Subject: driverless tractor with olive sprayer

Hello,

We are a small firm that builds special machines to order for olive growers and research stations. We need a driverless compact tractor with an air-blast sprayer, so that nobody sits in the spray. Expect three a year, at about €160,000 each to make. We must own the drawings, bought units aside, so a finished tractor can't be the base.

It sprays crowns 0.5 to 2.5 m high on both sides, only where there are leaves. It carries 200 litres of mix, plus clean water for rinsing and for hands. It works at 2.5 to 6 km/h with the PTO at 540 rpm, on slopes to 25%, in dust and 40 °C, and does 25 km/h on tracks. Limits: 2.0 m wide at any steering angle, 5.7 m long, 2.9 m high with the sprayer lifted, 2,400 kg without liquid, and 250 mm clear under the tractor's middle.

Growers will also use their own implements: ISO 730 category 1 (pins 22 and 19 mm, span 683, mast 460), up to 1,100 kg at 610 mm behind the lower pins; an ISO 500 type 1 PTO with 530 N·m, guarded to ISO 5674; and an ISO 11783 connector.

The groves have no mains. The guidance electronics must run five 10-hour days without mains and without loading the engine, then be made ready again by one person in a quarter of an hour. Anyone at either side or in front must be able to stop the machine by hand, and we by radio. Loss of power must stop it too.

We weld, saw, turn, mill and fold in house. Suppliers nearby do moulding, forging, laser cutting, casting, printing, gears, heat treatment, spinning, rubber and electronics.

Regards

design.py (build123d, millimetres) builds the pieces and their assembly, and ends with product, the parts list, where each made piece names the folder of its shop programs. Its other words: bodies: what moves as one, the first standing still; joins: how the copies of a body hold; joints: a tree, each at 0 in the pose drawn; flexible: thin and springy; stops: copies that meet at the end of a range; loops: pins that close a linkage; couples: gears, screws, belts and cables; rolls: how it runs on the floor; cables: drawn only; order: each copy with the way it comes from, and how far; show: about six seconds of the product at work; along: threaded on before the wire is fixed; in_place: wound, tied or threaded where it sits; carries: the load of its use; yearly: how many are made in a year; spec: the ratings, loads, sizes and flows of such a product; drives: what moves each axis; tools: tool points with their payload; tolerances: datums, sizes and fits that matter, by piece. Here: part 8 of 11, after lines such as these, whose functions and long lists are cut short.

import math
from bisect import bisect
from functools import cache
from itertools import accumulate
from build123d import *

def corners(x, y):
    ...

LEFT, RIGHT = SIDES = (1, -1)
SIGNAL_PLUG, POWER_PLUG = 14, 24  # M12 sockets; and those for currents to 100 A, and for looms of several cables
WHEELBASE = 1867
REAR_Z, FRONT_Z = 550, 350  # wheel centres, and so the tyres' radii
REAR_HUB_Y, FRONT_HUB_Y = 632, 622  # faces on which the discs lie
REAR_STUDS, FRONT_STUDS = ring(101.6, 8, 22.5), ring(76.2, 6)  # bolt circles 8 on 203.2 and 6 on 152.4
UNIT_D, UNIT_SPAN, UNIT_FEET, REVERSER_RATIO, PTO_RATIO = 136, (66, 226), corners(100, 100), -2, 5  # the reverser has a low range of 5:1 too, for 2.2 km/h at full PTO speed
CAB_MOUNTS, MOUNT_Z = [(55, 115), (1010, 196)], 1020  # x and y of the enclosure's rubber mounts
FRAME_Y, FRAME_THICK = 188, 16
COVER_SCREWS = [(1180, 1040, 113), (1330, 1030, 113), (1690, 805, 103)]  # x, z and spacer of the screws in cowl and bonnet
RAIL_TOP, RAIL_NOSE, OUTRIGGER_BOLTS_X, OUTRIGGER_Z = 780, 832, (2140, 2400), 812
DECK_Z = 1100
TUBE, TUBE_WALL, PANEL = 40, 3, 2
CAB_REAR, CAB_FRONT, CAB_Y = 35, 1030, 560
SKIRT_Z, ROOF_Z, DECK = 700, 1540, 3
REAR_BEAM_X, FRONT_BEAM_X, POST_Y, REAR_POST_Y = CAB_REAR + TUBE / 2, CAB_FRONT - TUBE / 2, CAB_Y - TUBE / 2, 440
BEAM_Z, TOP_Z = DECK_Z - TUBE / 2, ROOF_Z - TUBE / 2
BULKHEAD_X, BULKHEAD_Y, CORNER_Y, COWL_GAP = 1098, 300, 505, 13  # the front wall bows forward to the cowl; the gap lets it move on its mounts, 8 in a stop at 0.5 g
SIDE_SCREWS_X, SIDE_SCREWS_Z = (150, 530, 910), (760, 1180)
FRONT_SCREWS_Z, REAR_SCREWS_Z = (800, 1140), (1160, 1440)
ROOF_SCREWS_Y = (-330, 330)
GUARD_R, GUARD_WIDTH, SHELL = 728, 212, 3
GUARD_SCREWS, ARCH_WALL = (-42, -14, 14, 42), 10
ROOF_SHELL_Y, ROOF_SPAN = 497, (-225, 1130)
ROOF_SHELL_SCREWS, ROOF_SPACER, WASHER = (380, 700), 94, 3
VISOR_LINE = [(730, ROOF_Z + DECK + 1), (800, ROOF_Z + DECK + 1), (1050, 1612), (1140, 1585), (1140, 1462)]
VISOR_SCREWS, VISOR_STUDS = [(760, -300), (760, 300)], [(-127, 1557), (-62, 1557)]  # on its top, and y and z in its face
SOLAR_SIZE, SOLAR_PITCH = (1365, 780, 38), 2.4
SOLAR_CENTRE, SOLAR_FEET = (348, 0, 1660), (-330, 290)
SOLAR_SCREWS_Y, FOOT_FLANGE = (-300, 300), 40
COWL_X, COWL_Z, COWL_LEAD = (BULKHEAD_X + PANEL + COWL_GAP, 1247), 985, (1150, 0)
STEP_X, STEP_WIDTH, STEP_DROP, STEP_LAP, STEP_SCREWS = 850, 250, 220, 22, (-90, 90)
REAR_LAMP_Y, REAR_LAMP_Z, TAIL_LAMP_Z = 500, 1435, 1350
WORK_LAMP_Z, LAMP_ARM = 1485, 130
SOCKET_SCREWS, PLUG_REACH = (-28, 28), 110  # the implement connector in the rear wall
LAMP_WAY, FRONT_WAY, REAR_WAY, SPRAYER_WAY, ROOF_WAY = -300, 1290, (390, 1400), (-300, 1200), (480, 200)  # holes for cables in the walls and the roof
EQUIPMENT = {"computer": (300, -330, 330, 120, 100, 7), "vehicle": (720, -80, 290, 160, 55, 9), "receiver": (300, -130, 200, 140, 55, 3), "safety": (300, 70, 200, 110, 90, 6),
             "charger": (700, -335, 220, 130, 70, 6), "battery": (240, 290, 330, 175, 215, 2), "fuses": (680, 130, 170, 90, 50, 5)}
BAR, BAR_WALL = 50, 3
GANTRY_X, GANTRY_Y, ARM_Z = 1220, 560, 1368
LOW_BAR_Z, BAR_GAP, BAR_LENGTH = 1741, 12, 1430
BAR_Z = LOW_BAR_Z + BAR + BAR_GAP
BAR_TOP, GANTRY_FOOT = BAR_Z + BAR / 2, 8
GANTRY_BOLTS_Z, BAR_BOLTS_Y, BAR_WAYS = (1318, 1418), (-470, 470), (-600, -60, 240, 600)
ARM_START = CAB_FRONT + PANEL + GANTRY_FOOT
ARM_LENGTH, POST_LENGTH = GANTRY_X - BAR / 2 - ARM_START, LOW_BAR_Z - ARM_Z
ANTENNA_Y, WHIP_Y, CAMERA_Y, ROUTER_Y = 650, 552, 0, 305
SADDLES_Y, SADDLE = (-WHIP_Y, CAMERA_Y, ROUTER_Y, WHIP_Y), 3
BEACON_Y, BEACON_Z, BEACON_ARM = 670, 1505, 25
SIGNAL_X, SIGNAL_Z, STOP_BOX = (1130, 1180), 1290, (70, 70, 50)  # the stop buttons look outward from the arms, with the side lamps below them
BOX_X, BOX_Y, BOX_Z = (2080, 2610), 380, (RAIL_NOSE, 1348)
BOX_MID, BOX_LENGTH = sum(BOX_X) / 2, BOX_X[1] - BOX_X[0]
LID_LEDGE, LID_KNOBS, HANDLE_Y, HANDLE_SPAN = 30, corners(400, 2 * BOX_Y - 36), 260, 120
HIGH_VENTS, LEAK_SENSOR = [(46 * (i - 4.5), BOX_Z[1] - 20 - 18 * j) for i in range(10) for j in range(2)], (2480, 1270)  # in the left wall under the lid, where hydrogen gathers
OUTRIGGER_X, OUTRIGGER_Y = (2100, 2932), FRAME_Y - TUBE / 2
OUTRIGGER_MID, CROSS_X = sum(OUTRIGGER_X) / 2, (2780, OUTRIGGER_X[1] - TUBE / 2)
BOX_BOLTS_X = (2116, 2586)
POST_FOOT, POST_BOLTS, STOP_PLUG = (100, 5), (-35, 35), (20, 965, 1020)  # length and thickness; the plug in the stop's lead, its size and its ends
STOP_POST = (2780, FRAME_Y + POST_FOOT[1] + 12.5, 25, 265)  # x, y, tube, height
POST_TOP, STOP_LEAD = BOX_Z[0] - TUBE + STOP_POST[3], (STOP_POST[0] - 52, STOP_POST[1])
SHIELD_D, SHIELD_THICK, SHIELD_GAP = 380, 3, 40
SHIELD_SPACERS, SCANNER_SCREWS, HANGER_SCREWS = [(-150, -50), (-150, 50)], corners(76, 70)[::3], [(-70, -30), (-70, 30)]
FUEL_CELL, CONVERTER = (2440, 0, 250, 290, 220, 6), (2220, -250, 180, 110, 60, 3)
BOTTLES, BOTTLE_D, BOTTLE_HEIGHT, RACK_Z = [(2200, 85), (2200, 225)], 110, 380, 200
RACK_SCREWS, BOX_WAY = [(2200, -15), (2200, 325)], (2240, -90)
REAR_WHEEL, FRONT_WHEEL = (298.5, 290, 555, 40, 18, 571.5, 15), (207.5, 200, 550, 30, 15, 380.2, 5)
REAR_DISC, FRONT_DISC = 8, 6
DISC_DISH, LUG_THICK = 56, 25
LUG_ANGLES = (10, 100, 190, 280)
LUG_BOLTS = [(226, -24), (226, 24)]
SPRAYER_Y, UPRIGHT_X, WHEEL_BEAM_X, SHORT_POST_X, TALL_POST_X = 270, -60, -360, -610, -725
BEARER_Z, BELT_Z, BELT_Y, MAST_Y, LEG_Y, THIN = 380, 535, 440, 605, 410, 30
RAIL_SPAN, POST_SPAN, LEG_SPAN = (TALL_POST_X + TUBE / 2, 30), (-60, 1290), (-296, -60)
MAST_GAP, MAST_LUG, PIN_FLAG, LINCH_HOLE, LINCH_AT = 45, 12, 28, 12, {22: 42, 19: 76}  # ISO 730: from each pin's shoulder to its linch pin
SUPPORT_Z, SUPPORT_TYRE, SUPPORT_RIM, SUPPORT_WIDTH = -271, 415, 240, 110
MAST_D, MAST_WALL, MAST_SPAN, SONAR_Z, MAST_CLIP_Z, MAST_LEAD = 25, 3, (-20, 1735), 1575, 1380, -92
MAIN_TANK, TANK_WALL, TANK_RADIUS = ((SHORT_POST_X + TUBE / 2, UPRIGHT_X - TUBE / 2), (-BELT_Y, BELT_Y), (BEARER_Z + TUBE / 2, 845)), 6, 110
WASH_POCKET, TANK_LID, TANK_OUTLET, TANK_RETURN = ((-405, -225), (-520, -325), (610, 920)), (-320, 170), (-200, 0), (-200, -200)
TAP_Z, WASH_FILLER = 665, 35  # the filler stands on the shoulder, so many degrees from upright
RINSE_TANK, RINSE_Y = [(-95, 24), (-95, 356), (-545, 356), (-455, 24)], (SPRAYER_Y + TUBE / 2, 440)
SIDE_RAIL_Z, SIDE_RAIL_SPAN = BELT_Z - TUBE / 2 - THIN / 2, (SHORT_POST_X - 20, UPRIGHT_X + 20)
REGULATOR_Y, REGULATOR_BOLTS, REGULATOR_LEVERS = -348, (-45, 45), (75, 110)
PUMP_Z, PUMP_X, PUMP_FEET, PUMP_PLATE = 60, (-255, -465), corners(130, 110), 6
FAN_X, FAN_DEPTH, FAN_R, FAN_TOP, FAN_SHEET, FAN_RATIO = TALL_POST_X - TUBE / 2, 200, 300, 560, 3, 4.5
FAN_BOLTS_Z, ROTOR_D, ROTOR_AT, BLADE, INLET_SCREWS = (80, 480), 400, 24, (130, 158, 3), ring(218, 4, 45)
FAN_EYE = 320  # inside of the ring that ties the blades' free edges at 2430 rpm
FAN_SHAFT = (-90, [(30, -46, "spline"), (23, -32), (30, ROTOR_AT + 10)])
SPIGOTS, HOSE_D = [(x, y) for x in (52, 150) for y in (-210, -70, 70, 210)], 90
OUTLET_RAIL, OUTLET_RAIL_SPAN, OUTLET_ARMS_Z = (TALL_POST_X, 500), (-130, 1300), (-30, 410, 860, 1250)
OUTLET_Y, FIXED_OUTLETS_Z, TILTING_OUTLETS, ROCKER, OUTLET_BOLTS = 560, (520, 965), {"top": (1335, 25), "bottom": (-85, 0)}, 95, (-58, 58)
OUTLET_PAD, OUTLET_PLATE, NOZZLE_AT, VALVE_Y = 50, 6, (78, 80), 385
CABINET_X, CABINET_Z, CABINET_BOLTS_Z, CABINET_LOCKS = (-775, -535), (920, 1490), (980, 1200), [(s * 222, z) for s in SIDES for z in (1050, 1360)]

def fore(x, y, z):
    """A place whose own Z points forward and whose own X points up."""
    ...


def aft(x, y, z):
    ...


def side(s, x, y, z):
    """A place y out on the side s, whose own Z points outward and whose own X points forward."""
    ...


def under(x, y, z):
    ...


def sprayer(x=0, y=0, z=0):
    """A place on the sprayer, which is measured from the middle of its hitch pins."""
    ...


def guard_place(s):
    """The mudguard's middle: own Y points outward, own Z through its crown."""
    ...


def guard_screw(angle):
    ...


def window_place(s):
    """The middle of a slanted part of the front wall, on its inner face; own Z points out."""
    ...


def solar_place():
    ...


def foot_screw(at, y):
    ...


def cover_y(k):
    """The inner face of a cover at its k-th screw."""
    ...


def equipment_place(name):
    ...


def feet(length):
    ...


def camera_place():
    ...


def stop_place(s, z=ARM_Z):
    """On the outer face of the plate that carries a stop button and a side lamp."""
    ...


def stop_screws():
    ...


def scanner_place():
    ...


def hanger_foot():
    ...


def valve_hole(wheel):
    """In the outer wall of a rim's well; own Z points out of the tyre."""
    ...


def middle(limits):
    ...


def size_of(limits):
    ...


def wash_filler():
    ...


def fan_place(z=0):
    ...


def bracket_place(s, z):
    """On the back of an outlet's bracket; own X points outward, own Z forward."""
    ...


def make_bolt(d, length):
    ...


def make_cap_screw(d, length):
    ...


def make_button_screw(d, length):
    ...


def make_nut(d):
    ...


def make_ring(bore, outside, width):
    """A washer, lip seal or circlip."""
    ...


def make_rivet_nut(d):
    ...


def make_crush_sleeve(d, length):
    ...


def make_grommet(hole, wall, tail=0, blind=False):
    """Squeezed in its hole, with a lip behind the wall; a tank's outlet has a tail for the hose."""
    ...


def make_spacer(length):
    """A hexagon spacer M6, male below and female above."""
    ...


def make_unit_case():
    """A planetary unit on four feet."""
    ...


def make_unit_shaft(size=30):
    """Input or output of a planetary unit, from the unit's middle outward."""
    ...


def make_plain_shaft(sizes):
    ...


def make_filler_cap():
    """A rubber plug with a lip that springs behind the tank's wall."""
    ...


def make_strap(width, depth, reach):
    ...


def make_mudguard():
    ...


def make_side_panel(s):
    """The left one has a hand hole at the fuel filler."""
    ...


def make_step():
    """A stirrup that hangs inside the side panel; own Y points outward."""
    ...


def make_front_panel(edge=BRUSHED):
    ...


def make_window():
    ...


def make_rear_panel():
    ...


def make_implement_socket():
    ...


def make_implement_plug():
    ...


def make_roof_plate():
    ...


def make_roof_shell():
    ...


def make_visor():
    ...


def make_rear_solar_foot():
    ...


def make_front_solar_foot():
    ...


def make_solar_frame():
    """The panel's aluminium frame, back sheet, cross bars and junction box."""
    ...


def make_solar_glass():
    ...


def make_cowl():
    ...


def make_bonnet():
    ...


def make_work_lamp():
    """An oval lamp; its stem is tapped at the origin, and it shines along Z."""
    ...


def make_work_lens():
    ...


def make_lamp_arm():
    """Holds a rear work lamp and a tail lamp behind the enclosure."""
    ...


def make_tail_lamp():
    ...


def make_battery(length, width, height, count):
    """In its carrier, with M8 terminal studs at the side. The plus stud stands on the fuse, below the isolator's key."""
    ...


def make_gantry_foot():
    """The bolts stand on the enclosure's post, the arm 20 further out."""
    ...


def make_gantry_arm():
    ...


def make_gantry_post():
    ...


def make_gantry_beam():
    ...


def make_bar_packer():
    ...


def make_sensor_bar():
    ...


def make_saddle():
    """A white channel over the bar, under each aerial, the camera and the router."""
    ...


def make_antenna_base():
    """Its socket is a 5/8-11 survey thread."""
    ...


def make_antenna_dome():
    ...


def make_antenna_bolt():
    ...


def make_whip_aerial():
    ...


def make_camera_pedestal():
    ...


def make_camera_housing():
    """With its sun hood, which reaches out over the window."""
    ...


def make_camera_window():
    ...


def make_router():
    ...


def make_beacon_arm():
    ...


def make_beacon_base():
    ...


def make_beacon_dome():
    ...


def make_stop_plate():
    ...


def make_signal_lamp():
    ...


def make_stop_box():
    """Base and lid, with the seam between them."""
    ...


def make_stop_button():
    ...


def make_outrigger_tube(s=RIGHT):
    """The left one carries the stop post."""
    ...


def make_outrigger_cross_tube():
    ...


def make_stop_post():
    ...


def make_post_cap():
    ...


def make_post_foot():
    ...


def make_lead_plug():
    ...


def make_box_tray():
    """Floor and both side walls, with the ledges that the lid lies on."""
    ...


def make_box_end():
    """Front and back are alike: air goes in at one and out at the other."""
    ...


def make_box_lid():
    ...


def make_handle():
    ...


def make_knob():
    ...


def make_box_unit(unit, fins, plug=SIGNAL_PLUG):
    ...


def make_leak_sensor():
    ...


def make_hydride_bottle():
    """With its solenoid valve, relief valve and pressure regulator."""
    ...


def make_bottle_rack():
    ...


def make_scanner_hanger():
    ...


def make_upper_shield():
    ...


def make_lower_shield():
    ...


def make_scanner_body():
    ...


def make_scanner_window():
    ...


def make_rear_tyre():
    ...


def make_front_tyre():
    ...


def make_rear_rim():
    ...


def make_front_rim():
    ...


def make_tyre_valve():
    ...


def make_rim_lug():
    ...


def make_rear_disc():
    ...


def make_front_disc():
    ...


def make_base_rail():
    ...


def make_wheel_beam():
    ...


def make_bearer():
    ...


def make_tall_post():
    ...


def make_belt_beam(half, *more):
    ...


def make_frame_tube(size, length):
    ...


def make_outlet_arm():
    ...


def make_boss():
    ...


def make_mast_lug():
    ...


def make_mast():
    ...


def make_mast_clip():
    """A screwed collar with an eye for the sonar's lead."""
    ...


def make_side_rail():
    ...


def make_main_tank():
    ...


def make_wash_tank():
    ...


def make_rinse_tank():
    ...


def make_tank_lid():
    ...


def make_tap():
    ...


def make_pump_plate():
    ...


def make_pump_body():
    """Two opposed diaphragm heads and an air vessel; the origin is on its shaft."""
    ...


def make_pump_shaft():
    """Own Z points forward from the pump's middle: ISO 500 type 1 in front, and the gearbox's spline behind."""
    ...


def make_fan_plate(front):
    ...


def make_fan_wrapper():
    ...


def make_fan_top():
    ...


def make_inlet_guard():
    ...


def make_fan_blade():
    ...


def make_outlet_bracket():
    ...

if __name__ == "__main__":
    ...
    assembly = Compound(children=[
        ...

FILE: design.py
        equipment_place("battery") * make_battery(*EQUIPMENT["battery"][2:]),  # Equipment battery-1
        *[Pos(*e[:2], DECK_Z) * f * make_bolt(6, 16) for e in EQUIPMENT.values() for f in feet(e[2])],  # Bolt M6x16
        *[Pos(x, s * y, DECK_Z) * make_bolt(10, 55) for x, y in CAB_MOUNTS for s in SIDES],  # Bolt M10x55
        guard_place(LEFT) * make_mudguard(),  # Mudguard-1
        *[guard_place(LEFT) * guard_screw(a) * make_button_screw(5, 16) for a in GUARD_SCREWS],  # Button screw M5x16
        guard_place(RIGHT) * make_mudguard(),  # Mudguard-2
        *[guard_place(RIGHT) * guard_screw(a) * make_button_screw(5, 16) for a in GUARD_SCREWS],  # Button screw M5x16
        make_front_panel(),  # Front panel-1
        *[window_place(s) * make_window() for s in SIDES],  # Window
        fore(BULKHEAD_X + PANEL, 0, FRONT_WAY) * make_grommet(50, 2),  # Grommet 50x2-1
        *[window_place(s) * Pos(0, LAMP_WAY, PANEL) * make_grommet(16, 2) for s in SIDES],  # Grommet 16x2
        *[fore(CAB_FRONT + PANEL, s * POST_Y, z) * make_button_screw(6, 12) for s in SIDES for z in FRONT_SCREWS_Z],  # Button screw M6x12
        fore(CAB_FRONT + PANEL, LEFT * POST_Y, WORK_LAMP_Z) * make_work_lamp(),  # Work lamp-1
        fore(CAB_FRONT + PANEL, LEFT * POST_Y, WORK_LAMP_Z) * make_work_lens(),  # Work lens-1
        fore(CAB_FRONT + PANEL, RIGHT * POST_Y, WORK_LAMP_Z) * make_work_lamp(),  # Work lamp-2
        fore(CAB_FRONT + PANEL, RIGHT * POST_Y, WORK_LAMP_Z) * make_work_lens(),  # Work lens-2
        *[aft(CAB_FRONT - TUBE, s * POST_Y, WORK_LAMP_Z) * make_bolt(6, 55) for s in SIDES],  # Bolt M6x55
        Pos(CAB_REAR, 0, 0) * make_rear_panel(),  # Rear panel-1
        aft(CAB_REAR - PANEL, *SPRAYER_WAY) * make_implement_socket(),  # Implement socket-1
        aft(CAB_REAR - PANEL, *SPRAYER_WAY) * make_implement_plug(),  # Implement plug-1
        *[fore(CAB_REAR, *SPRAYER_WAY) * Pos(x, 0) * make_button_screw(6, 12) for x in SOCKET_SCREWS],  # Button screw M6x12
        *[aft(CAB_REAR - PANEL, s * REAR_WAY[0], REAR_WAY[1]) * make_grommet(16, 2) for s in SIDES],  # Grommet 16x2
        Pos(CAB_REAR - PANEL, LEFT * REAR_LAMP_Y, 0) * make_lamp_arm(),  # Lamp arm-1
        *[fore(CAB_REAR - PANEL, LEFT * REAR_LAMP_Y, z) * make_rivet_nut(6) for z in (REAR_LAMP_Z, TAIL_LAMP_Z)],  # Rivet nut M6
        Pos(CAB_REAR - PANEL, RIGHT * REAR_LAMP_Y, 0) * make_lamp_arm(),  # Lamp arm-2
        *[fore(CAB_REAR - PANEL, RIGHT * REAR_LAMP_Y, z) * make_rivet_nut(6) for z in (REAR_LAMP_Z, TAIL_LAMP_Z)],  # Rivet nut M6
        *[fore(CAB_REAR, s * REAR_LAMP_Y, z) * make_button_screw(6, 12) for s in SIDES for z in (REAR_LAMP_Z, TAIL_LAMP_Z)],  # Button screw M6x12
        aft(CAB_REAR - PANEL - LAMP_ARM - 1.5, LEFT * REAR_LAMP_Y, REAR_LAMP_Z) * make_work_lamp(),  # Work lamp-3
        aft(CAB_REAR - PANEL - LAMP_ARM - 1.5, LEFT * REAR_LAMP_Y, REAR_LAMP_Z) * make_work_lens(),  # Work lens-3
        aft(CAB_REAR - PANEL - LAMP_ARM - 1.5, RIGHT * REAR_LAMP_Y, REAR_LAMP_Z) * make_work_lamp(),  # Work lamp-4
        aft(CAB_REAR - PANEL - LAMP_ARM - 1.5, RIGHT * REAR_LAMP_Y, REAR_LAMP_Z) * make_work_lens(),  # Work lens-4
        *[aft(CAB_REAR - PANEL - LAMP_ARM - 1.5, s * REAR_LAMP_Y, TAIL_LAMP_Z) * make_tail_lamp() for s in SIDES],  # Tail lamp
        *[fore(CAB_REAR - PANEL - LAMP_ARM + 1.5, s * REAR_LAMP_Y, z) * make_bolt(6, 16) for s in SIDES for z in (REAR_LAMP_Z, TAIL_LAMP_Z)],  # Bolt M6x16
        *[aft(CAB_REAR - PANEL, s * REAR_POST_Y, z) * make_button_screw(6, 12) for s in SIDES for z in REAR_SCREWS_Z],  # Button screw M6x12
        # Cowl and bonnet
        side(LEFT, COVER_SCREWS[0][0], cover_y(0) - COVER_SCREWS[0][2] - WASHER, COVER_SCREWS[0][1]) * make_spacer(113),  # Spacer M6x113-1
        side(LEFT, COVER_SCREWS[1][0], cover_y(1) - COVER_SCREWS[1][2] - WASHER, COVER_SCREWS[1][1]) * make_spacer(113),  # Spacer M6x113-2
        side(LEFT, COVER_SCREWS[2][0], cover_y(2) - COVER_SCREWS[2][2] - WASHER, COVER_SCREWS[2][1]) * make_spacer(103),  # Spacer M6x103-1

        side(RIGHT, COVER_SCREWS[0][0], cover_y(0) - COVER_SCREWS[0][2] - WASHER, COVER_SCREWS[0][1]) * make_spacer(113),  # Spacer M6x113-3
        side(RIGHT, COVER_SCREWS[1][0], cover_y(1) - COVER_SCREWS[1][2] - WASHER, COVER_SCREWS[1][1]) * make_spacer(113),  # Spacer M6x113-4
        side(RIGHT, COVER_SCREWS[2][0], cover_y(2) - COVER_SCREWS[2][2] - WASHER, COVER_SCREWS[2][1]) * make_spacer(103),  # Spacer M6x103-2
        *[side(s, x, cover_y(k) - WASHER, z) * make_ring(6.4, 14, WASHER) for s in SIDES for k, (x, z, _) in enumerate(COVER_SCREWS)],  # Rubber washer
        make_cowl(),  # Cowl-1
        Pos(*COWL_LEAD, 1455) * make_grommet(25, 13),  # Grommet 25x13-1
        make_bonnet(),  # Bonnet-1
        *[side(s, x, cover_y(k) + SHELL, z) * make_ring(6.4, 14, WASHER) for s in SIDES for k, (x, z, _) in enumerate(COVER_SCREWS)],  # Rubber washer
        *[side(s, x, cover_y(k) + SHELL + WASHER, z) * make_button_screw(6, 20) for s in SIDES for k, (x, z, _) in enumerate(COVER_SCREWS)],  # Button screw M6x20
        # Roof
        Pos(0, 0, ROOF_Z) * make_roof_plate(),  # Roof plate-1
        Pos(*ROOF_WAY, ROOF_Z + DECK) * make_grommet(25, 3),  # Grommet 25x3-1
        *[Pos(*p, ROOF_Z + DECK) * make_rivet_nut(6) for p in [(x, s * ROOF_SHELL_Y) for x in ROOF_SHELL_SCREWS for s in SIDES] + VISOR_SCREWS],  # Rivet nut M6
        *[Pos(x, y, ROOF_Z + DECK) * make_button_screw(6, 12) for x in (REAR_BEAM_X, FRONT_BEAM_X) for y in ROOF_SCREWS_Y],  # Button screw M6x12
        *[Pos(x, s * ROOF_SHELL_Y, ROOF_Z + DECK) * make_spacer(94) for x in ROOF_SHELL_SCREWS for s in SIDES],  # Spacer M6x94
        *[Pos(x, s * ROOF_SHELL_Y, ROOF_Z + DECK + ROOF_SPACER) * make_ring(6.4, 14, WASHER) for x in ROOF_SHELL_SCREWS for s in SIDES],  # Rubber washer
        *[Pos(0, s * ROOF_SHELL_Y, ROOF_Z + DECK) * make_roof_shell() for s in SIDES],  # Roof shell
        *[Pos(x, s * ROOF_SHELL_Y, ROOF_Z + DECK + ROOF_SPACER + WASHER + SHELL + 0.05) * make_button_screw(6, 20) for x in ROOF_SHELL_SCREWS for s in SIDES],  # Button screw M6x20
        make_visor(),  # Visor-1
        *[fore(VISOR_LINE[-1][0] + PANEL / 2, *v) * make_button_screw(6, 12) for v in VISOR_STUDS],  # Button screw M6x12
        *[aft(VISOR_LINE[-1][0] - PANEL / 2, *v) * make_nut(6) for v in VISOR_STUDS],  # Nut M6
        *[Pos(*v, ROOF_Z + DECK + PANEL) * make_button_screw(6, 12) for v in VISOR_SCREWS],  # Button screw M6x12
        solar_place() * make_solar_frame(),  # Solar frame-1
        solar_place() * Pos(0, 0, SOLAR_SIZE[2]) * make_solar_glass(),  # Solar glass-1
        make_rear_solar_foot(),  # Rear solar foot-1
        make_front_solar_foot(),  # Front solar foot-1
        *[under(*foot_screw(at, y), ROOF_Z + DECK) * make_rivet_nut(6) for at in SOLAR_FEET for y in SOLAR_SCREWS_Y],  # Rivet nut M6
        *[solar_place() * under(x, y, -DECK) * make_bolt(6, 12) for x in SOLAR_FEET for y in SOLAR_SCREWS_Y],  # Bolt M6x12
        *[under(*foot_screw(at, y), ROOF_Z) * make_bolt(6, 12) for at in SOLAR_FEET for y in SOLAR_SCREWS_Y],  # Bolt M6x12
        # Sides
        Pos(0, LEFT * (CAB_Y + PANEL / 2), 0) * make_side_panel(LEFT),  # Left side panel-1
        Pos(STEP_X, LEFT * CAB_Y, SKIRT_Z) * make_step(),  # Step-1
        *[side(LEFT, STEP_X + x, CAB_Y + PANEL, SKIRT_Z + STEP_LAP) * make_button_screw(6, 8) for x in STEP_SCREWS],  # Button screw M6x8
        *[side(LEFT, x, CAB_Y + PANEL, TOP_Z) * make_button_screw(6, 12) for x in SIDE_SCREWS_X],  # Button screw M6x12
        *[side(LEFT, FRONT_BEAM_X, CAB_Y + PANEL, z) * make_button_screw(6, 12) for z in SIDE_SCREWS_Z],  # Button screw M6x12
        Pos(0, RIGHT * (CAB_Y + PANEL / 2), 0) * make_side_panel(RIGHT),  # Right side panel-1
        Pos(STEP_X, RIGHT * CAB_Y, SKIRT_Z) * Rot(0, 0, 180) * make_step(),  # Step-2
        *[side(RIGHT, STEP_X + x, CAB_Y + PANEL, SKIRT_Z + STEP_LAP) * make_button_screw(6, 8) for x in STEP_SCREWS],  # Button screw M6x8
        *[side(RIGHT, x, CAB_Y + PANEL, TOP_Z) * make_button_screw(6, 12) for x in SIDE_SCREWS_X],  # Button screw M6x12
        *[side(RIGHT, FRONT_BEAM_X, CAB_Y + PANEL, z) * make_button_screw(6, 12) for z in SIDE_SCREWS_Z],  # Button screw M6x12
        # Sensor gantry
        side(LEFT, GANTRY_X, 0, LOW_BAR_Z) * make_gantry_beam(),  # Gantry beam-1
        *[Pos(GANTRY_X, s * GANTRY_Y, LOW_BAR_Z - BAR / 2 - POST_LENGTH / 2) * make_gantry_post() for s in SIDES],  # Gantry post
        fore(ARM_START + ARM_LENGTH / 2, LEFT * GANTRY_Y, ARM_Z) * make_gantry_arm(),  # Gantry arm-1
        fore(ARM_START - GANTRY_FOOT / 2, LEFT * GANTRY_Y, ARM_Z) * make_gantry_foot(),  # Gantry foot-1
        fore(ARM_START + ARM_LENGTH / 2, RIGHT * GANTRY_Y, ARM_Z) * make_gantry_arm(),  # Gantry arm-2
        aft(ARM_START - GANTRY_FOOT / 2, RIGHT * GANTRY_Y, ARM_Z) * make_gantry_foot(),  # Gantry foot-2
        side(LEFT, GANTRY_X, (BEACON_Y + 15 + GANTRY_Y + BAR / 2) / 2, BEACON_Z) * make_beacon_arm(),  # Beacon arm-1
        *[Pos(GANTRY_X, y, LOW_BAR_Z + BAR / 2) * Pos(0, 0, -BAR) * make_crush_sleeve(8, BAR) for y in BAR_BOLTS_Y],  # Crush sleeve M8x50
        *[place * make_grommet(25, 3) for place in (Pos(GANTRY_X, 0, LOW_BAR_Z + BAR / 2), under(GANTRY_X, 0, LOW_BAR_Z - BAR / 2))],  # Grommet 25x3
        *[fore(ARM_START, s * POST_Y, z) * make_cap_screw(6, 20) for s in SIDES for z in GANTRY_BOLTS_Z],  # Cap screw M6x20
        *[Pos(GANTRY_X, y, LOW_BAR_Z + BAR / 2) * make_bar_packer() for y in BAR_BOLTS_Y],  # Bar packer
        side(LEFT, GANTRY_X, 0, BAR_Z) * make_sensor_bar(),  # Sensor bar-1
        *[Pos(GANTRY_X, y, BAR_TOP) * Pos(0, 0, -BAR) * make_crush_sleeve(8, BAR) for y in BAR_BOLTS_Y],  # Crush sleeve M8x50
        *[Pos(GANTRY_X, y, BAR_TOP) * make_rivet_nut(6) for y in SADDLES_Y],  # Rivet nut M6
        under(GANTRY_X, 0, BAR_TOP - BAR) * make_grommet(25, 3),  # Grommet 25x3-4
        *[aft(GANTRY_X - BAR / 2, y, BAR_Z) * make_grommet(16, 3) for y in BAR_WAYS],  # Grommet 16x3
        *[Pos(GANTRY_X, y, BAR_TOP) * make_bolt(8, 130) for y in BAR_BOLTS_Y],  # Bolt M8x130
        *[under(GANTRY_X, y, LOW_BAR_Z - BAR / 2) * make_nut(8) for y in BAR_BOLTS_Y],  # Nut M8
        *[Pos(GANTRY_X, y, BAR_TOP) * make_saddle() for y in SADDLES_Y],  # Saddle
        *[Pos(GANTRY_X, s * WHIP_Y, BAR_TOP + SADDLE) * make_whip_aerial() for s in SIDES],  # Whip aerial
        Pos(GANTRY_X, ROUTER_Y, BAR_TOP + SADDLE) * make_router(),  # Router-1
        Pos(GANTRY_X, CAMERA_Y, BAR_TOP + SADDLE) * make_camera_pedestal(),  # Camera pedestal-1
        camera_place() * make_camera_housing(),  # Camera housing-1
        camera_place() * make_camera_window(),  # Camera window-1
        Pos(GANTRY_X, LEFT * ANTENNA_Y, BAR_TOP) * make_antenna_base(),  # Antenna base-1
        Pos(GANTRY_X, LEFT * ANTENNA_Y, BAR_TOP) * make_antenna_dome(),  # Antenna dome-1
        under(GANTRY_X, LEFT * ANTENNA_Y, BAR_TOP - BAR) * make_antenna_bolt(),  # Antenna bolt-1
        Pos(0, LEFT * (GANTRY_Y + BAR / 2 + 1.5), 0) * make_stop_plate(),  # Stop plate-1
        stop_place(LEFT, SIGNAL_Z) * make_signal_lamp(),  # Signal lamp-1
        *[side(RIGHT, x, BAR / 2 - GANTRY_Y, ARM_Z) * make_bolt(6, 65) for x in SIGNAL_X],  # Bolt M6x65
        stop_place(LEFT) * make_stop_box(),  # Stop box-1
        stop_place(LEFT) * Pos(0, 0, STOP_BOX[2]) * make_stop_button(),  # Stop button-1
        *[stop_place(LEFT, SIGNAL_Z) * p * Pos(0, 0, 3) * make_bolt(6, 16) for p in stop_screws()],  # Bolt M6x16
        Pos(GANTRY_X, RIGHT * ANTENNA_Y, BAR_TOP) * make_antenna_base(),  # Antenna base-2
        Pos(GANTRY_X, RIGHT * ANTENNA_Y, BAR_TOP) * make_antenna_dome(),  # Antenna dome-2
        under(GANTRY_X, RIGHT * ANTENNA_Y, BAR_TOP - BAR) * make_antenna_bolt(),  # Antenna bolt-2
        Pos(0, RIGHT * (GANTRY_Y + BAR / 2 + 1.5), 0) * make_stop_plate(),  # Stop plate-2
        stop_place(RIGHT, SIGNAL_Z) * make_signal_lamp(),  # Signal lamp-2
        *[side(LEFT, x, BAR / 2 - GANTRY_Y, ARM_Z) * make_bolt(6, 65) for x in SIGNAL_X],  # Bolt M6x65
        stop_place(RIGHT) * make_stop_box(),  # Stop box-2
        stop_place(RIGHT) * Pos(0, 0, STOP_BOX[2]) * make_stop_button(),  # Stop button-2
        *[stop_place(RIGHT, SIGNAL_Z) * p * Pos(0, 0, 3) * make_bolt(6, 16) for p in stop_screws()],  # Bolt M6x16
        Pos(GANTRY_X, BEACON_Y, BEACON_Z + BEACON_ARM / 2) * make_beacon_base(),  # Beacon base-1
        Pos(GANTRY_X, BEACON_Y, BEACON_Z + BEACON_ARM / 2) * make_beacon_dome(),  # Beacon dome-1
        under(GANTRY_X, BEACON_Y, BEACON_Z - BEACON_ARM / 2) * make_bolt(6, 35),  # Bolt M6x35-1
        # Outrigger, front box and scanner
        fore(OUTRIGGER_MID, OUTRIGGER_Y, OUTRIGGER_Z) * make_outrigger_tube(LEFT),  # Left outrigger tube-1
        fore(OUTRIGGER_MID, -OUTRIGGER_Y, OUTRIGGER_Z) * make_outrigger_tube(),  # Outrigger tube-1
        *[side(LEFT, x, 0, OUTRIGGER_Z) * make_outrigger_cross_tube() for x in CROSS_X],  # Outrigger cross tube
        *[side(s, x, FRAME_Y, OUTRIGGER_Z) * Pos(0, 0, -TUBE) * make_crush_sleeve(10, TUBE) for s in SIDES for x in OUTRIGGER_BOLTS_X],  # Crush sleeve M10x40
        *[side(LEFT, STOP_POST[0] + x, FRAME_Y - TUBE, OUTRIGGER_Z) * make_crush_sleeve(8, TUBE) for x in POST_BOLTS],  # Crush sleeve M8x40
        side(LEFT, STOP_POST[0], FRAME_Y, OUTRIGGER_Z) * make_post_foot(),  # Post foot-1
        Pos(*STOP_POST[:2], POST_TOP - STOP_POST[3] / 2) * make_stop_post(),  # Stop post-1
        *[side(RIGHT, STOP_POST[0] + x, TUBE - FRAME_Y, OUTRIGGER_Z) * make_bolt(8, 55) for x in POST_BOLTS],  # Bolt M8x55
        *[side(LEFT, STOP_POST[0] + x, FRAME_Y + POST_FOOT[1], OUTRIGGER_Z) * make_nut(8) for x in POST_BOLTS],  # Nut M8
        Pos(*STOP_POST[:2], POST_TOP) * make_post_cap(),  # Post cap-1
        *[Pos(x, s * OUTRIGGER_Y, BOX_Z[0]) * make_rivet_nut(6) for s in SIDES for x in BOX_BOLTS_X],  # Rivet nut M6
        *[aft(CROSS_X[1] - TUBE / 2, y, OUTRIGGER_Z) * make_rivet_nut(6) for _, y in HANGER_SCREWS],  # Rivet nut M6
        *[side(s, x, FRAME_Y + FRAME_THICK, OUTRIGGER_Z) * make_bolt(10, 70) for s in SIDES for x in OUTRIGGER_BOLTS_X],  # Bolt M10x70
        *[side(-s, x, TUBE / 2 - OUTRIGGER_Y, OUTRIGGER_Z) * make_nut(10) for s in SIDES for x in OUTRIGGER_BOLTS_X],  # Nut M10
        Pos(*STOP_POST[:2], POST_TOP + 3) * make_stop_box(),  # Stop box-3
        Pos(*STOP_POST[:2], POST_TOP + 3 + STOP_BOX[2]) * make_stop_button(),  # Stop button-3
        *[Pos(*STOP_POST[:2], POST_TOP) * p * make_bolt(6, 16) for p in stop_screws()],  # Bolt M6x16
        Pos(STOP_LEAD) * make_lead_plug(),  # Lead plug-1
        Pos(BOX_MID, 0, 0) * make_box_tray(),  # Box tray-1
        Pos(BOX_X[0] + PANEL / 2, 0, 0) * make_box_end(),  # Box end-1
        Pos(BOX_X[1] - PANEL / 2, 0, 0) * make_box_end(),  # Box end-2
        *[Pos(BOX_MID + x, y, BOX_Z[1] - PANEL) * make_rivet_nut(5) for x, y in LID_KNOBS],  # Rivet nut M5
        under(*BOX_WAY, BOX_Z[0]) * make_grommet(25, 2),  # Grommet 25x2-1
        Pos(*FUEL_CELL[:2], BOX_Z[0] + PANEL) * make_box_unit(FUEL_CELL, 12, POWER_PLUG),  # Fuel cell-1
        Pos(*CONVERTER[:2], BOX_Z[0] + PANEL) * make_box_unit(CONVERTER, 6, POWER_PLUG),  # Fuel cell converter-1
        Pos(RACK_SCREWS[0][0], 0, BOX_Z[0] + PANEL) * make_bottle_rack(),  # Bottle rack-1
        *[under(*p, BOX_Z[0] + PANEL) * make_rivet_nut(6) for p in RACK_SCREWS],  # Rivet nut M6
        *[Pos(*b, BOX_Z[0] + PANEL) * make_hydride_bottle() for b in BOTTLES],  # Hydride bottle
        *[Pos(*u[:2], BOX_Z[0]) * f * make_bolt(6, 12) for u in (FUEL_CELL, CONVERTER) for f in feet(u[2])],  # Bolt M6x12
        *[under(*p, BOX_Z[0]) * make_bolt(6, 12) for p in RACK_SCREWS + BOTTLES],  # Bolt M6x12
        side(RIGHT, LEAK_SENSOR[0], PANEL - BOX_Y, LEAK_SENSOR[1]) * make_leak_sensor(),  # Leak sensor-1
        side(LEFT, LEAK_SENSOR[0], BOX_Y, LEAK_SENSOR[1]) * make_button_screw(6, 12),  # Button screw M6x12-39
        *[Pos(x, s * OUTRIGGER_Y, BOX_Z[0] + PANEL) * make_bolt(6, 12) for x in BOX_BOLTS_X for s in SIDES],  # Bolt M6x12
        Pos(BOX_MID, 0, BOX_Z[1] - PANEL) * make_box_lid(),  # Box lid-1
        *[Pos(BOX_MID, s * HANDLE_Y, BOX_Z[1]) * make_handle() for s in SIDES],  # Handle
        *[under(BOX_MID + x, y, BOX_Z[1] - PANEL) * make_button_screw(6, 12) for x, y in corners(HANDLE_SPAN, 2 * HANDLE_Y)],  # Button screw M6x12
        *[Pos(BOX_MID + x, y, BOX_Z[1]) * make_knob() for x, y in LID_KNOBS],  # Knob
        scanner_place() * make_lower_shield(),  # Lower shield-1
        *[scanner_place() * Pos(*p, SHIELD_THICK) * make_rivet_nut(6) for p in SHIELD_SPACERS],  # Rivet nut M6
        scanner_place() * make_scanner_body(),  # Scanner body-1
        scanner_place() * make_scanner_window(),  # Scanner window-1
        *[scanner_place() * Pos(*p, SHIELD_THICK) * make_button_screw(6, 12) for p in SCANNER_SCREWS],  # Button screw M6x12
        *[scanner_place() * Pos(*p, SHIELD_THICK) * make_spacer(40) for p in SHIELD_SPACERS],  # Spacer M6x40
        hanger_foot() * Pos(0, 0, -SHIELD_THICK) * make_upper_shield(),  # Upper shield-1
        *[hanger_foot() * Pos(p) * make_rivet_nut(6) for p in HANGER_SCREWS],  # Rivet nut M6
        *[hanger_foot() * Pos(p) * make_button_screw(6, 12) for p in SHIELD_SPACERS],  # Button screw M6x12
        make_scanner_hanger(),  # Scanner hanger-1
        *[hanger_foot() * Pos(*p, 4) * make_button_screw(6, 12) for p in HANGER_SCREWS],  # Button screw M6x12
        *[aft(CROSS_X[1] - TUBE / 2 - 4, y, OUTRIGGER_Z) * make_bolt(6, 12) for _, y in HANGER_SCREWS],  # Bolt M6x12
        # Wheels
        side(LEFT, 0, REAR_WHEEL[2], REAR_Z) * make_rear_rim(),  # Rear rim-1
        *[side(LEFT, 0, REAR_HUB_Y + DISC_DISH, REAR_Z) * Rot(0, 0, a) * make_rim_lug() for a in LUG_ANGLES],  # Rim lug
        side(LEFT, 0, REAR_HUB_Y, REAR_Z) * make_rear_disc(),  # Rear disc-1
        *[side(LEFT, 0, REAR_HUB_Y + DISC_DISH + REAR_DISC, REAR_Z) * Rot(0, 0, a) * Pos(b) * make_bolt(14, 30) for a in LUG_ANGLES for b in LUG_BOLTS],  # Bolt M14x30
        side(LEFT, 0, REAR_WHEEL[2], REAR_Z) * valve_hole(REAR_WHEEL) * make_tyre_valve(),  # Tyre valve-1
        side(LEFT, 0, LEFT * (REAR_WHEEL[2] + REAR_WHEEL[1] / 2), REAR_Z) * make_rear_tyre(),  # Rear tyre-1
        *[side(LEFT, 0, REAR_HUB_Y + REAR_DISC, REAR_Z) * Pos(p) * make_bolt(16, 30) for p in REAR_STUDS],  # Bolt M16x30
        side(LEFT, WHEELBASE, FRONT_WHEEL[2], FRONT_Z) * make_front_rim(),  # Front rim-1
        side(LEFT, WHEELBASE, FRONT_HUB_Y, FRONT_Z) * make_front_disc(),  # Front disc-1
        side(LEFT, WHEELBASE, FRONT_WHEEL[2], FRONT_Z) * valve_hole(FRONT_WHEEL) * make_tyre_valve(),  # Tyre valve-2
        side(LEFT, WHEELBASE, LEFT * (FRONT_WHEEL[2] + FRONT_WHEEL[1] / 2), FRONT_Z) * make_front_tyre(),  # Front tyre-1
        *[side(LEFT, WHEELBASE, FRONT_HUB_Y + FRONT_DISC, FRONT_Z) * Pos(p) * make_bolt(14, 20) for p in FRONT_STUDS],  # Bolt M14x20
        side(RIGHT, 0, REAR_WHEEL[2], REAR_Z) * make_rear_rim(),  # Rear rim-2
        *[side(RIGHT, 0, REAR_HUB_Y + DISC_DISH, REAR_Z) * Rot(0, 0, a) * make_rim_lug() for a in LUG_ANGLES],  # Rim lug
        side(RIGHT, 0, REAR_HUB_Y, REAR_Z) * make_rear_disc(),  # Rear disc-2
        *[side(RIGHT, 0, REAR_HUB_Y + DISC_DISH + REAR_DISC, REAR_Z) * Rot(0, 0, a) * Pos(b) * make_bolt(14, 30) for a in LUG_ANGLES for b in LUG_BOLTS],  # Bolt M14x30
        side(RIGHT, 0, REAR_WHEEL[2], REAR_Z) * valve_hole(REAR_WHEEL) * make_tyre_valve(),  # Tyre valve-3
        side(LEFT, 0, RIGHT * (REAR_WHEEL[2] + REAR_WHEEL[1] / 2), REAR_Z) * make_rear_tyre(),  # Rear tyre-2
        *[side(RIGHT, 0, REAR_HUB_Y + REAR_DISC, REAR_Z) * Pos(p) * make_bolt(16, 30) for p in REAR_STUDS],  # Bolt M16x30
        side(RIGHT, WHEELBASE, FRONT_WHEEL[2], FRONT_Z) * make_front_rim(),  # Front rim-2
        side(RIGHT, WHEELBASE, FRONT_HUB_Y, FRONT_Z) * make_front_disc(),  # Front disc-2
        side(RIGHT, WHEELBASE, FRONT_WHEEL[2], FRONT_Z) * valve_hole(FRONT_WHEEL) * make_tyre_valve(),  # Tyre valve-4
        side(LEFT, WHEELBASE, RIGHT * (FRONT_WHEEL[2] + FRONT_WHEEL[1] / 2), FRONT_Z) * make_front_tyre(),  # Front tyre-2
        *[side(RIGHT, WHEELBASE, FRONT_HUB_Y + FRONT_DISC, FRONT_Z) * Pos(p) * make_bolt(14, 20) for p in FRONT_STUDS],  # Bolt M14x20
        # Sprayer
        sprayer() * side(LEFT, WHEEL_BEAM_X, 0, -TUBE) * make_wheel_beam(),  # Wheel beam-1
        sprayer(WHEEL_BEAM_X, 0, -TUBE / 2) * make_pump_plate(),  # Pump plate-1
        sprayer() * fore(middle(RAIL_SPAN), LEFT * SPRAYER_Y, 0) * make_base_rail(),  # Base rail-1
        sprayer(UPRIGHT_X, LEFT * SPRAYER_Y, BELT_Z / 2) * make_frame_tube(TUBE, BELT_Z - TUBE),  # Front upright-1
        sprayer(WHEEL_BEAM_X, LEFT * SPRAYER_Y, BEARER_Z / 2) * make_frame_tube(TUBE, BEARER_Z - TUBE),  # Middle upright-1
        sprayer() * fore((UPRIGHT_X + TALL_POST_X) / 2, LEFT * SPRAYER_Y, BEARER_Z) * make_bearer(),  # Bearer-1
        sprayer(TALL_POST_X, LEFT * SPRAYER_Y, middle(POST_SPAN)) * make_tall_post(),  # Tall post-1
        sprayer(SHORT_POST_X, LEFT * SPRAYER_Y, (BEARER_Z + BELT_Z) / 2) * make_frame_tube(TUBE, BELT_Z - BEARER_Z - TUBE),  # Short post-1
        sprayer(WHEEL_BEAM_X, LEFT * LEG_Y, middle(LEG_SPAN)) * make_frame_tube(TUBE, size_of(LEG_SPAN)),  # Wheel leg-1
        sprayer() * side(LEFT, 0, SPRAYER_Y + TUBE / 2, 0) * make_boss(),  # Boss-1
        sprayer() * side(LEFT, WHEEL_BEAM_X, LEG_Y + TUBE / 2, SUPPORT_Z) * make_boss(),  # Boss-2
        sprayer() * side(LEFT, UPRIGHT_X, (MAST_Y - MAST_D / 2 + SPRAYER_Y + TUBE / 2) / 2, 0) * make_frame_tube(THIN, MAST_Y - MAST_D / 2 - SPRAYER_Y - TUBE / 2),  # Mast stay-1
        *[sprayer() * side(LEFT, TALL_POST_X, LEFT * (SPRAYER_Y + TUBE / 2 + OUTLET_RAIL[1] - THIN / 2) / 2, z) * make_outlet_arm() for z in OUTLET_ARMS_Z],  # Outlet arm
        sprayer(OUTLET_RAIL[0], LEFT * OUTLET_RAIL[1], middle(OUTLET_RAIL_SPAN)) * make_frame_tube(THIN, size_of(OUTLET_RAIL_SPAN)),  # Outlet rail-1
        *[bracket_place(LEFT, z) * make_outlet_bracket() for z in (*FIXED_OUTLETS_Z, *(t[0] for t in TILTING_OUTLETS.values()))],  # Outlet bracket
        sprayer() * fore(middle(RAIL_SPAN), RIGHT * SPRAYER_Y, 0) * make_base_rail(),  # Base rail-2
        sprayer(UPRIGHT_X, RIGHT * SPRAYER_Y, BELT_Z / 2) * make_frame_tube(TUBE, BELT_Z - TUBE),  # Front upright-2
        sprayer(WHEEL_BEAM_X, RIGHT * SPRAYER_Y, BEARER_Z / 2) * make_frame_tube(TUBE, BEARER_Z - TUBE),  # Middle upright-2
        sprayer() * fore((UPRIGHT_X + TALL_POST_X) / 2, RIGHT * SPRAYER_Y, BEARER_Z) * make_bearer(),  # Bearer-2
        sprayer(TALL_POST_X, RIGHT * SPRAYER_Y, middle(POST_SPAN)) * make_tall_post(),  # Tall post-2
        sprayer(SHORT_POST_X, RIGHT * SPRAYER_Y, (BEARER_Z + BELT_Z) / 2) * make_frame_tube(TUBE, BELT_Z - BEARER_Z - TUBE),  # Short post-2
        sprayer(WHEEL_BEAM_X, RIGHT * LEG_Y, middle(LEG_SPAN)) * make_frame_tube(TUBE, size_of(LEG_SPAN)),  # Wheel leg-2
        sprayer() * side(RIGHT, 0, SPRAYER_Y + TUBE / 2, 0) * make_boss(),  # Boss-3
        sprayer() * side(RIGHT, WHEEL_BEAM_X, LEG_Y + TUBE / 2, SUPPORT_Z) * make_boss(),  # Boss-4
        sprayer() * side(RIGHT, UPRIGHT_X, (MAST_Y - MAST_D / 2 + SPRAYER_Y + TUBE / 2) / 2, 0) * make_frame_tube(THIN, MAST_Y - MAST_D / 2 - SPRAYER_Y - TUBE / 2),  # Mast stay-2
        *[sprayer() * side(LEFT, TALL_POST_X, RIGHT * (SPRAYER_Y + TUBE / 2 + OUTLET_RAIL[1] - THIN / 2) / 2, z) * Rot(0, 180, 0) * make_outlet_arm() for z in OUTLET_ARMS_Z],  # Outlet arm
        sprayer(OUTLET_RAIL[0], RIGHT * OUTLET_RAIL[1], middle(OUTLET_RAIL_SPAN)) * make_frame_tube(THIN, size_of(OUTLET_RAIL_SPAN)),  # Outlet rail-2
        *[bracket_place(RIGHT, z) * make_outlet_bracket() for z in (*FIXED_OUTLETS_Z, *(t[0] for t in TILTING_OUTLETS.values()))],  # Outlet bracket
        sprayer() * side(LEFT, UPRIGHT_X, 0, BELT_Z) * make_belt_beam(MAST_Y - MAST_D / 2, *(REGULATOR_Y + y for y in REGULATOR_BOLTS)),  # Front belt beam-1
        sprayer() * side(LEFT, SHORT_POST_X, 0, BELT_Z) * make_belt_beam(BELT_Y + 20),  # Rear belt beam-1
        *[sprayer(0, s * (MAST_GAP + MAST_LUG) / 2, 0) * make_mast_lug() for s in SIDES],  # Mast lug
        sprayer(UPRIGHT_X, LEFT * MAST_Y, MAST_SPAN[0]) * make_mast(),  # Mast-1
        sprayer(UPRIGHT_X, RIGHT * MAST_Y, MAST_SPAN[0]) * make_mast(),  # Mast-2
        *[sprayer(UPRIGHT_X, s * MAST_Y, MAST_CLIP_Z) * make_mast_clip() for s in SIDES],  # Mast clip
        *[sprayer() * aft(TALL_POST_X - TUBE / 2, s * SPRAYER_Y, z) * Pos(0, 0, -TUBE) * make_crush_sleeve(8, TUBE) for s in SIDES for z in FAN_BOLTS_Z],  # Crush sleeve M8x40
        *[sprayer() * side(s, TALL_POST_X, SPRAYER_Y + TUBE / 2, z) * Pos(0, 0, -TUBE) * make_crush_sleeve(8, TUBE) for s in SIDES for z in CABINET_BOLTS_Z],  # Crush sleeve M8x40
        *[sprayer(x, s * (BELT_Y - 2), BELT_Z + TUBE / 2) * Pos(0, 0, -TUBE) * make_crush_sleeve(8, TUBE) for x in (UPRIGHT_X, SHORT_POST_X) for s in SIDES],  # Crush sleeve M8x40
        *[sprayer(UPRIGHT_X, REGULATOR_Y + y, BELT_Z + TUBE / 2) * Pos(0, 0, -TUBE) * make_crush_sleeve(8, TUBE) for y in REGULATOR_BOLTS],  # Crush sleeve M8x40
        *[sprayer(TALL_POST_X, s * VALVE_Y, z + THIN / 2) * make_rivet_nut(6) for s in SIDES for z in OUTLET_ARMS_Z],  # Rivet nut M6
        *[sprayer() * side(RIGHT, WHEEL_BEAM_X, RINSE_Y[0], z) * make_rivet_nut(6) for z in (0, BEARER_Z)],  # Rivet nut M6
        fan_place() * make_fan_plate(True),  # Fan front plate-1
        fan_place(FAN_SHEET) * make_fan_wrapper(),  # Fan wrapper-1
        fan_place(FAN_SHEET + FAN_DEPTH) * make_fan_plate(False),  # Fan back plate-1
        sprayer(FAN_X, 0, FAN_TOP) * make_fan_top(),  # Fan top-1
        *[sprayer(FAN_X - x, y, FAN_TOP + FAN_SHEET) * make_ring(HOSE_D - 10, HOSE_D - 6, 50) for x, y in SPIGOTS],  # Spigot
        *[fan_place(2 * FAN_SHEET + FAN_DEPTH) * Pos(p) * make_rivet_nut(6) for p in INLET_SCREWS],  # Rivet nut M6
        fan_place() * Rot(180, 0, 0) * make_unit_case(),  # Fan gearbox case-1
        fan_place() * Rot(180, 0, 0) * Pos(0, 0, sum(UNIT_SPAN) / 2) * Rot(180, 0, 0) * make_unit_shaft(),  # Fan gearbox output-1
        fan_place() * Rot(180, 0, 0) * Pos(0, 0, sum(UNIT_SPAN) / 2) * make_unit_shaft(),  # Fan gearbox input-1
        *[fan_place(FAN_SHEET) * Pos(f) * make_bolt(10, 30) for f in UNIT_FEET],  # Bolt M10x30
        *[fan_place(FAN_SHEET) * Pos(z - PUMP_Z, s * SPRAYER_Y) * make_cap_screw(8, 55) for z in FAN_BOLTS_Z for s in SIDES],  # Cap screw M8x55
        *[sprayer() * fore(TALL_POST_X + TUBE / 2, s * SPRAYER_Y, z) * make_nut(8) for z in FAN_BOLTS_Z for s in SIDES],  # Nut M8
        fan_place(ROTOR_AT) * make_ring(30.3, ROTOR_D, 4),  # Fan disc-1
        fan_place() * make_plain_shaft(FAN_SHAFT),  # Fan shaft-1
        *[fan_place(ROTOR_AT + 4) * Rot(0, 0, a) * Pos(ROTOR_D / 2 - BLADE[0] - 3, 0) * make_fan_blade() for a in range(0, 360, 45)],  # Fan blade
        fan_place(ROTOR_AT + 4 + BLADE[1]) * make_ring(FAN_EYE, ROTOR_D, 3),  # Fan ring-1
        fan_place(2 * FAN_SHEET + FAN_DEPTH) * make_inlet_guard(),  # Inlet guard-1
        *[fan_place(2 * FAN_SHEET + FAN_DEPTH + 2) * Pos(p) * make_button_screw(6, 12) for p in INLET_SCREWS],  # Button screw M6x12
        *[fan_place(2 * FAN_SHEET + FAN_DEPTH) * Pos(z - PUMP_Z, s * SPRAYER_Y) * make_grommet(25, 3, blind=True) for z in FAN_BOLTS_Z for s in SIDES],  # Bung 25x3
        sprayer(middle(PUMP_X), 0, PUMP_Z) * make_pump_body(),  # Pump body-1
        sprayer() * fore(middle(PUMP_X), 0, PUMP_Z) * make_pump_shaft(),  # Pump shaft-1
        *[sprayer() * under(WHEEL_BEAM_X + x, y, -TUBE / 2) * make_bolt(8, 20) for x, y in PUMP_FEET],  # Bolt M8x20
        sprayer() * make_main_tank(),  # Main tank-1
        sprayer() * make_wash_tank(),  # Wash tank-1
        sprayer() * side(RIGHT, middle(WASH_POCKET[0]), BELT_Y, TAP_Z) * make_grommet(16, 4),  # Grommet 16x4-1
        sprayer() * side(RIGHT, middle(WASH_POCKET[0]), BELT_Y + 2.5, TAP_Z) * make_tap(),  # Tap-1
        sprayer() * wash_filler() * make_filler_cap(),  # Filler cap-1
        sprayer(*TANK_LID, MAIN_TANK[2][1]) * make_tank_lid(),  # Tank lid-1
        sprayer() * under(*TANK_OUTLET, MAIN_TANK[2][0]) * make_grommet(25, 6, 25),  # Tank outlet 25x6-1
        sprayer(*TANK_RETURN, MAIN_TANK[2][1]) * make_grommet(16, 6, 20),  # Tank outlet 16x6-1
        sprayer() * fore(SIDE_RAIL_SPAN[0], LEFT * (BELT_Y - 2), SIDE_RAIL_Z) * make_side_rail(),  # Side rail-1
        sprayer() * fore(SIDE_RAIL_SPAN[0], RIGHT * (BELT_Y - 2), SIDE_RAIL_Z) * make_side_rail(),  # Side rail-2
        *[sprayer(x, s * (BELT_Y - 2), BELT_Z + TUBE / 2) * make_bolt(8, 80) for s in SIDES for x in (UPRIGHT_X, SHORT_POST_X)],  # Bolt M8x80
        *[sprayer() * under(x, s * (BELT_Y - 2), SIDE_RAIL_Z - THIN / 2) * make_nut(8) for s in SIDES for x in (UPRIGHT_X, SHORT_POST_X)],  # Nut M8
        sprayer() * make_rinse_tank(),  # Rinse tank-1
        sprayer() * fore(RINSE_TANK[0][0], -middle(RINSE_Y), 290) * make_filler_cap(),  # Filler cap-2
        sprayer() * side(LEFT, -200, -RINSE_Y[0], 70) * make_grommet(16, 6, 20),  # Tank outlet 16x6-2
        sprayer() * side(LEFT, WHEEL_BEAM_X, -RINSE_Y[0], BEARER_Z / 2) * make_strap(RINSE_TANK[1][1] - RINSE_TANK[0][1], size_of(RINSE_Y) - 8, RINSE_TANK[0][1]),  # Rinse tank strap-1
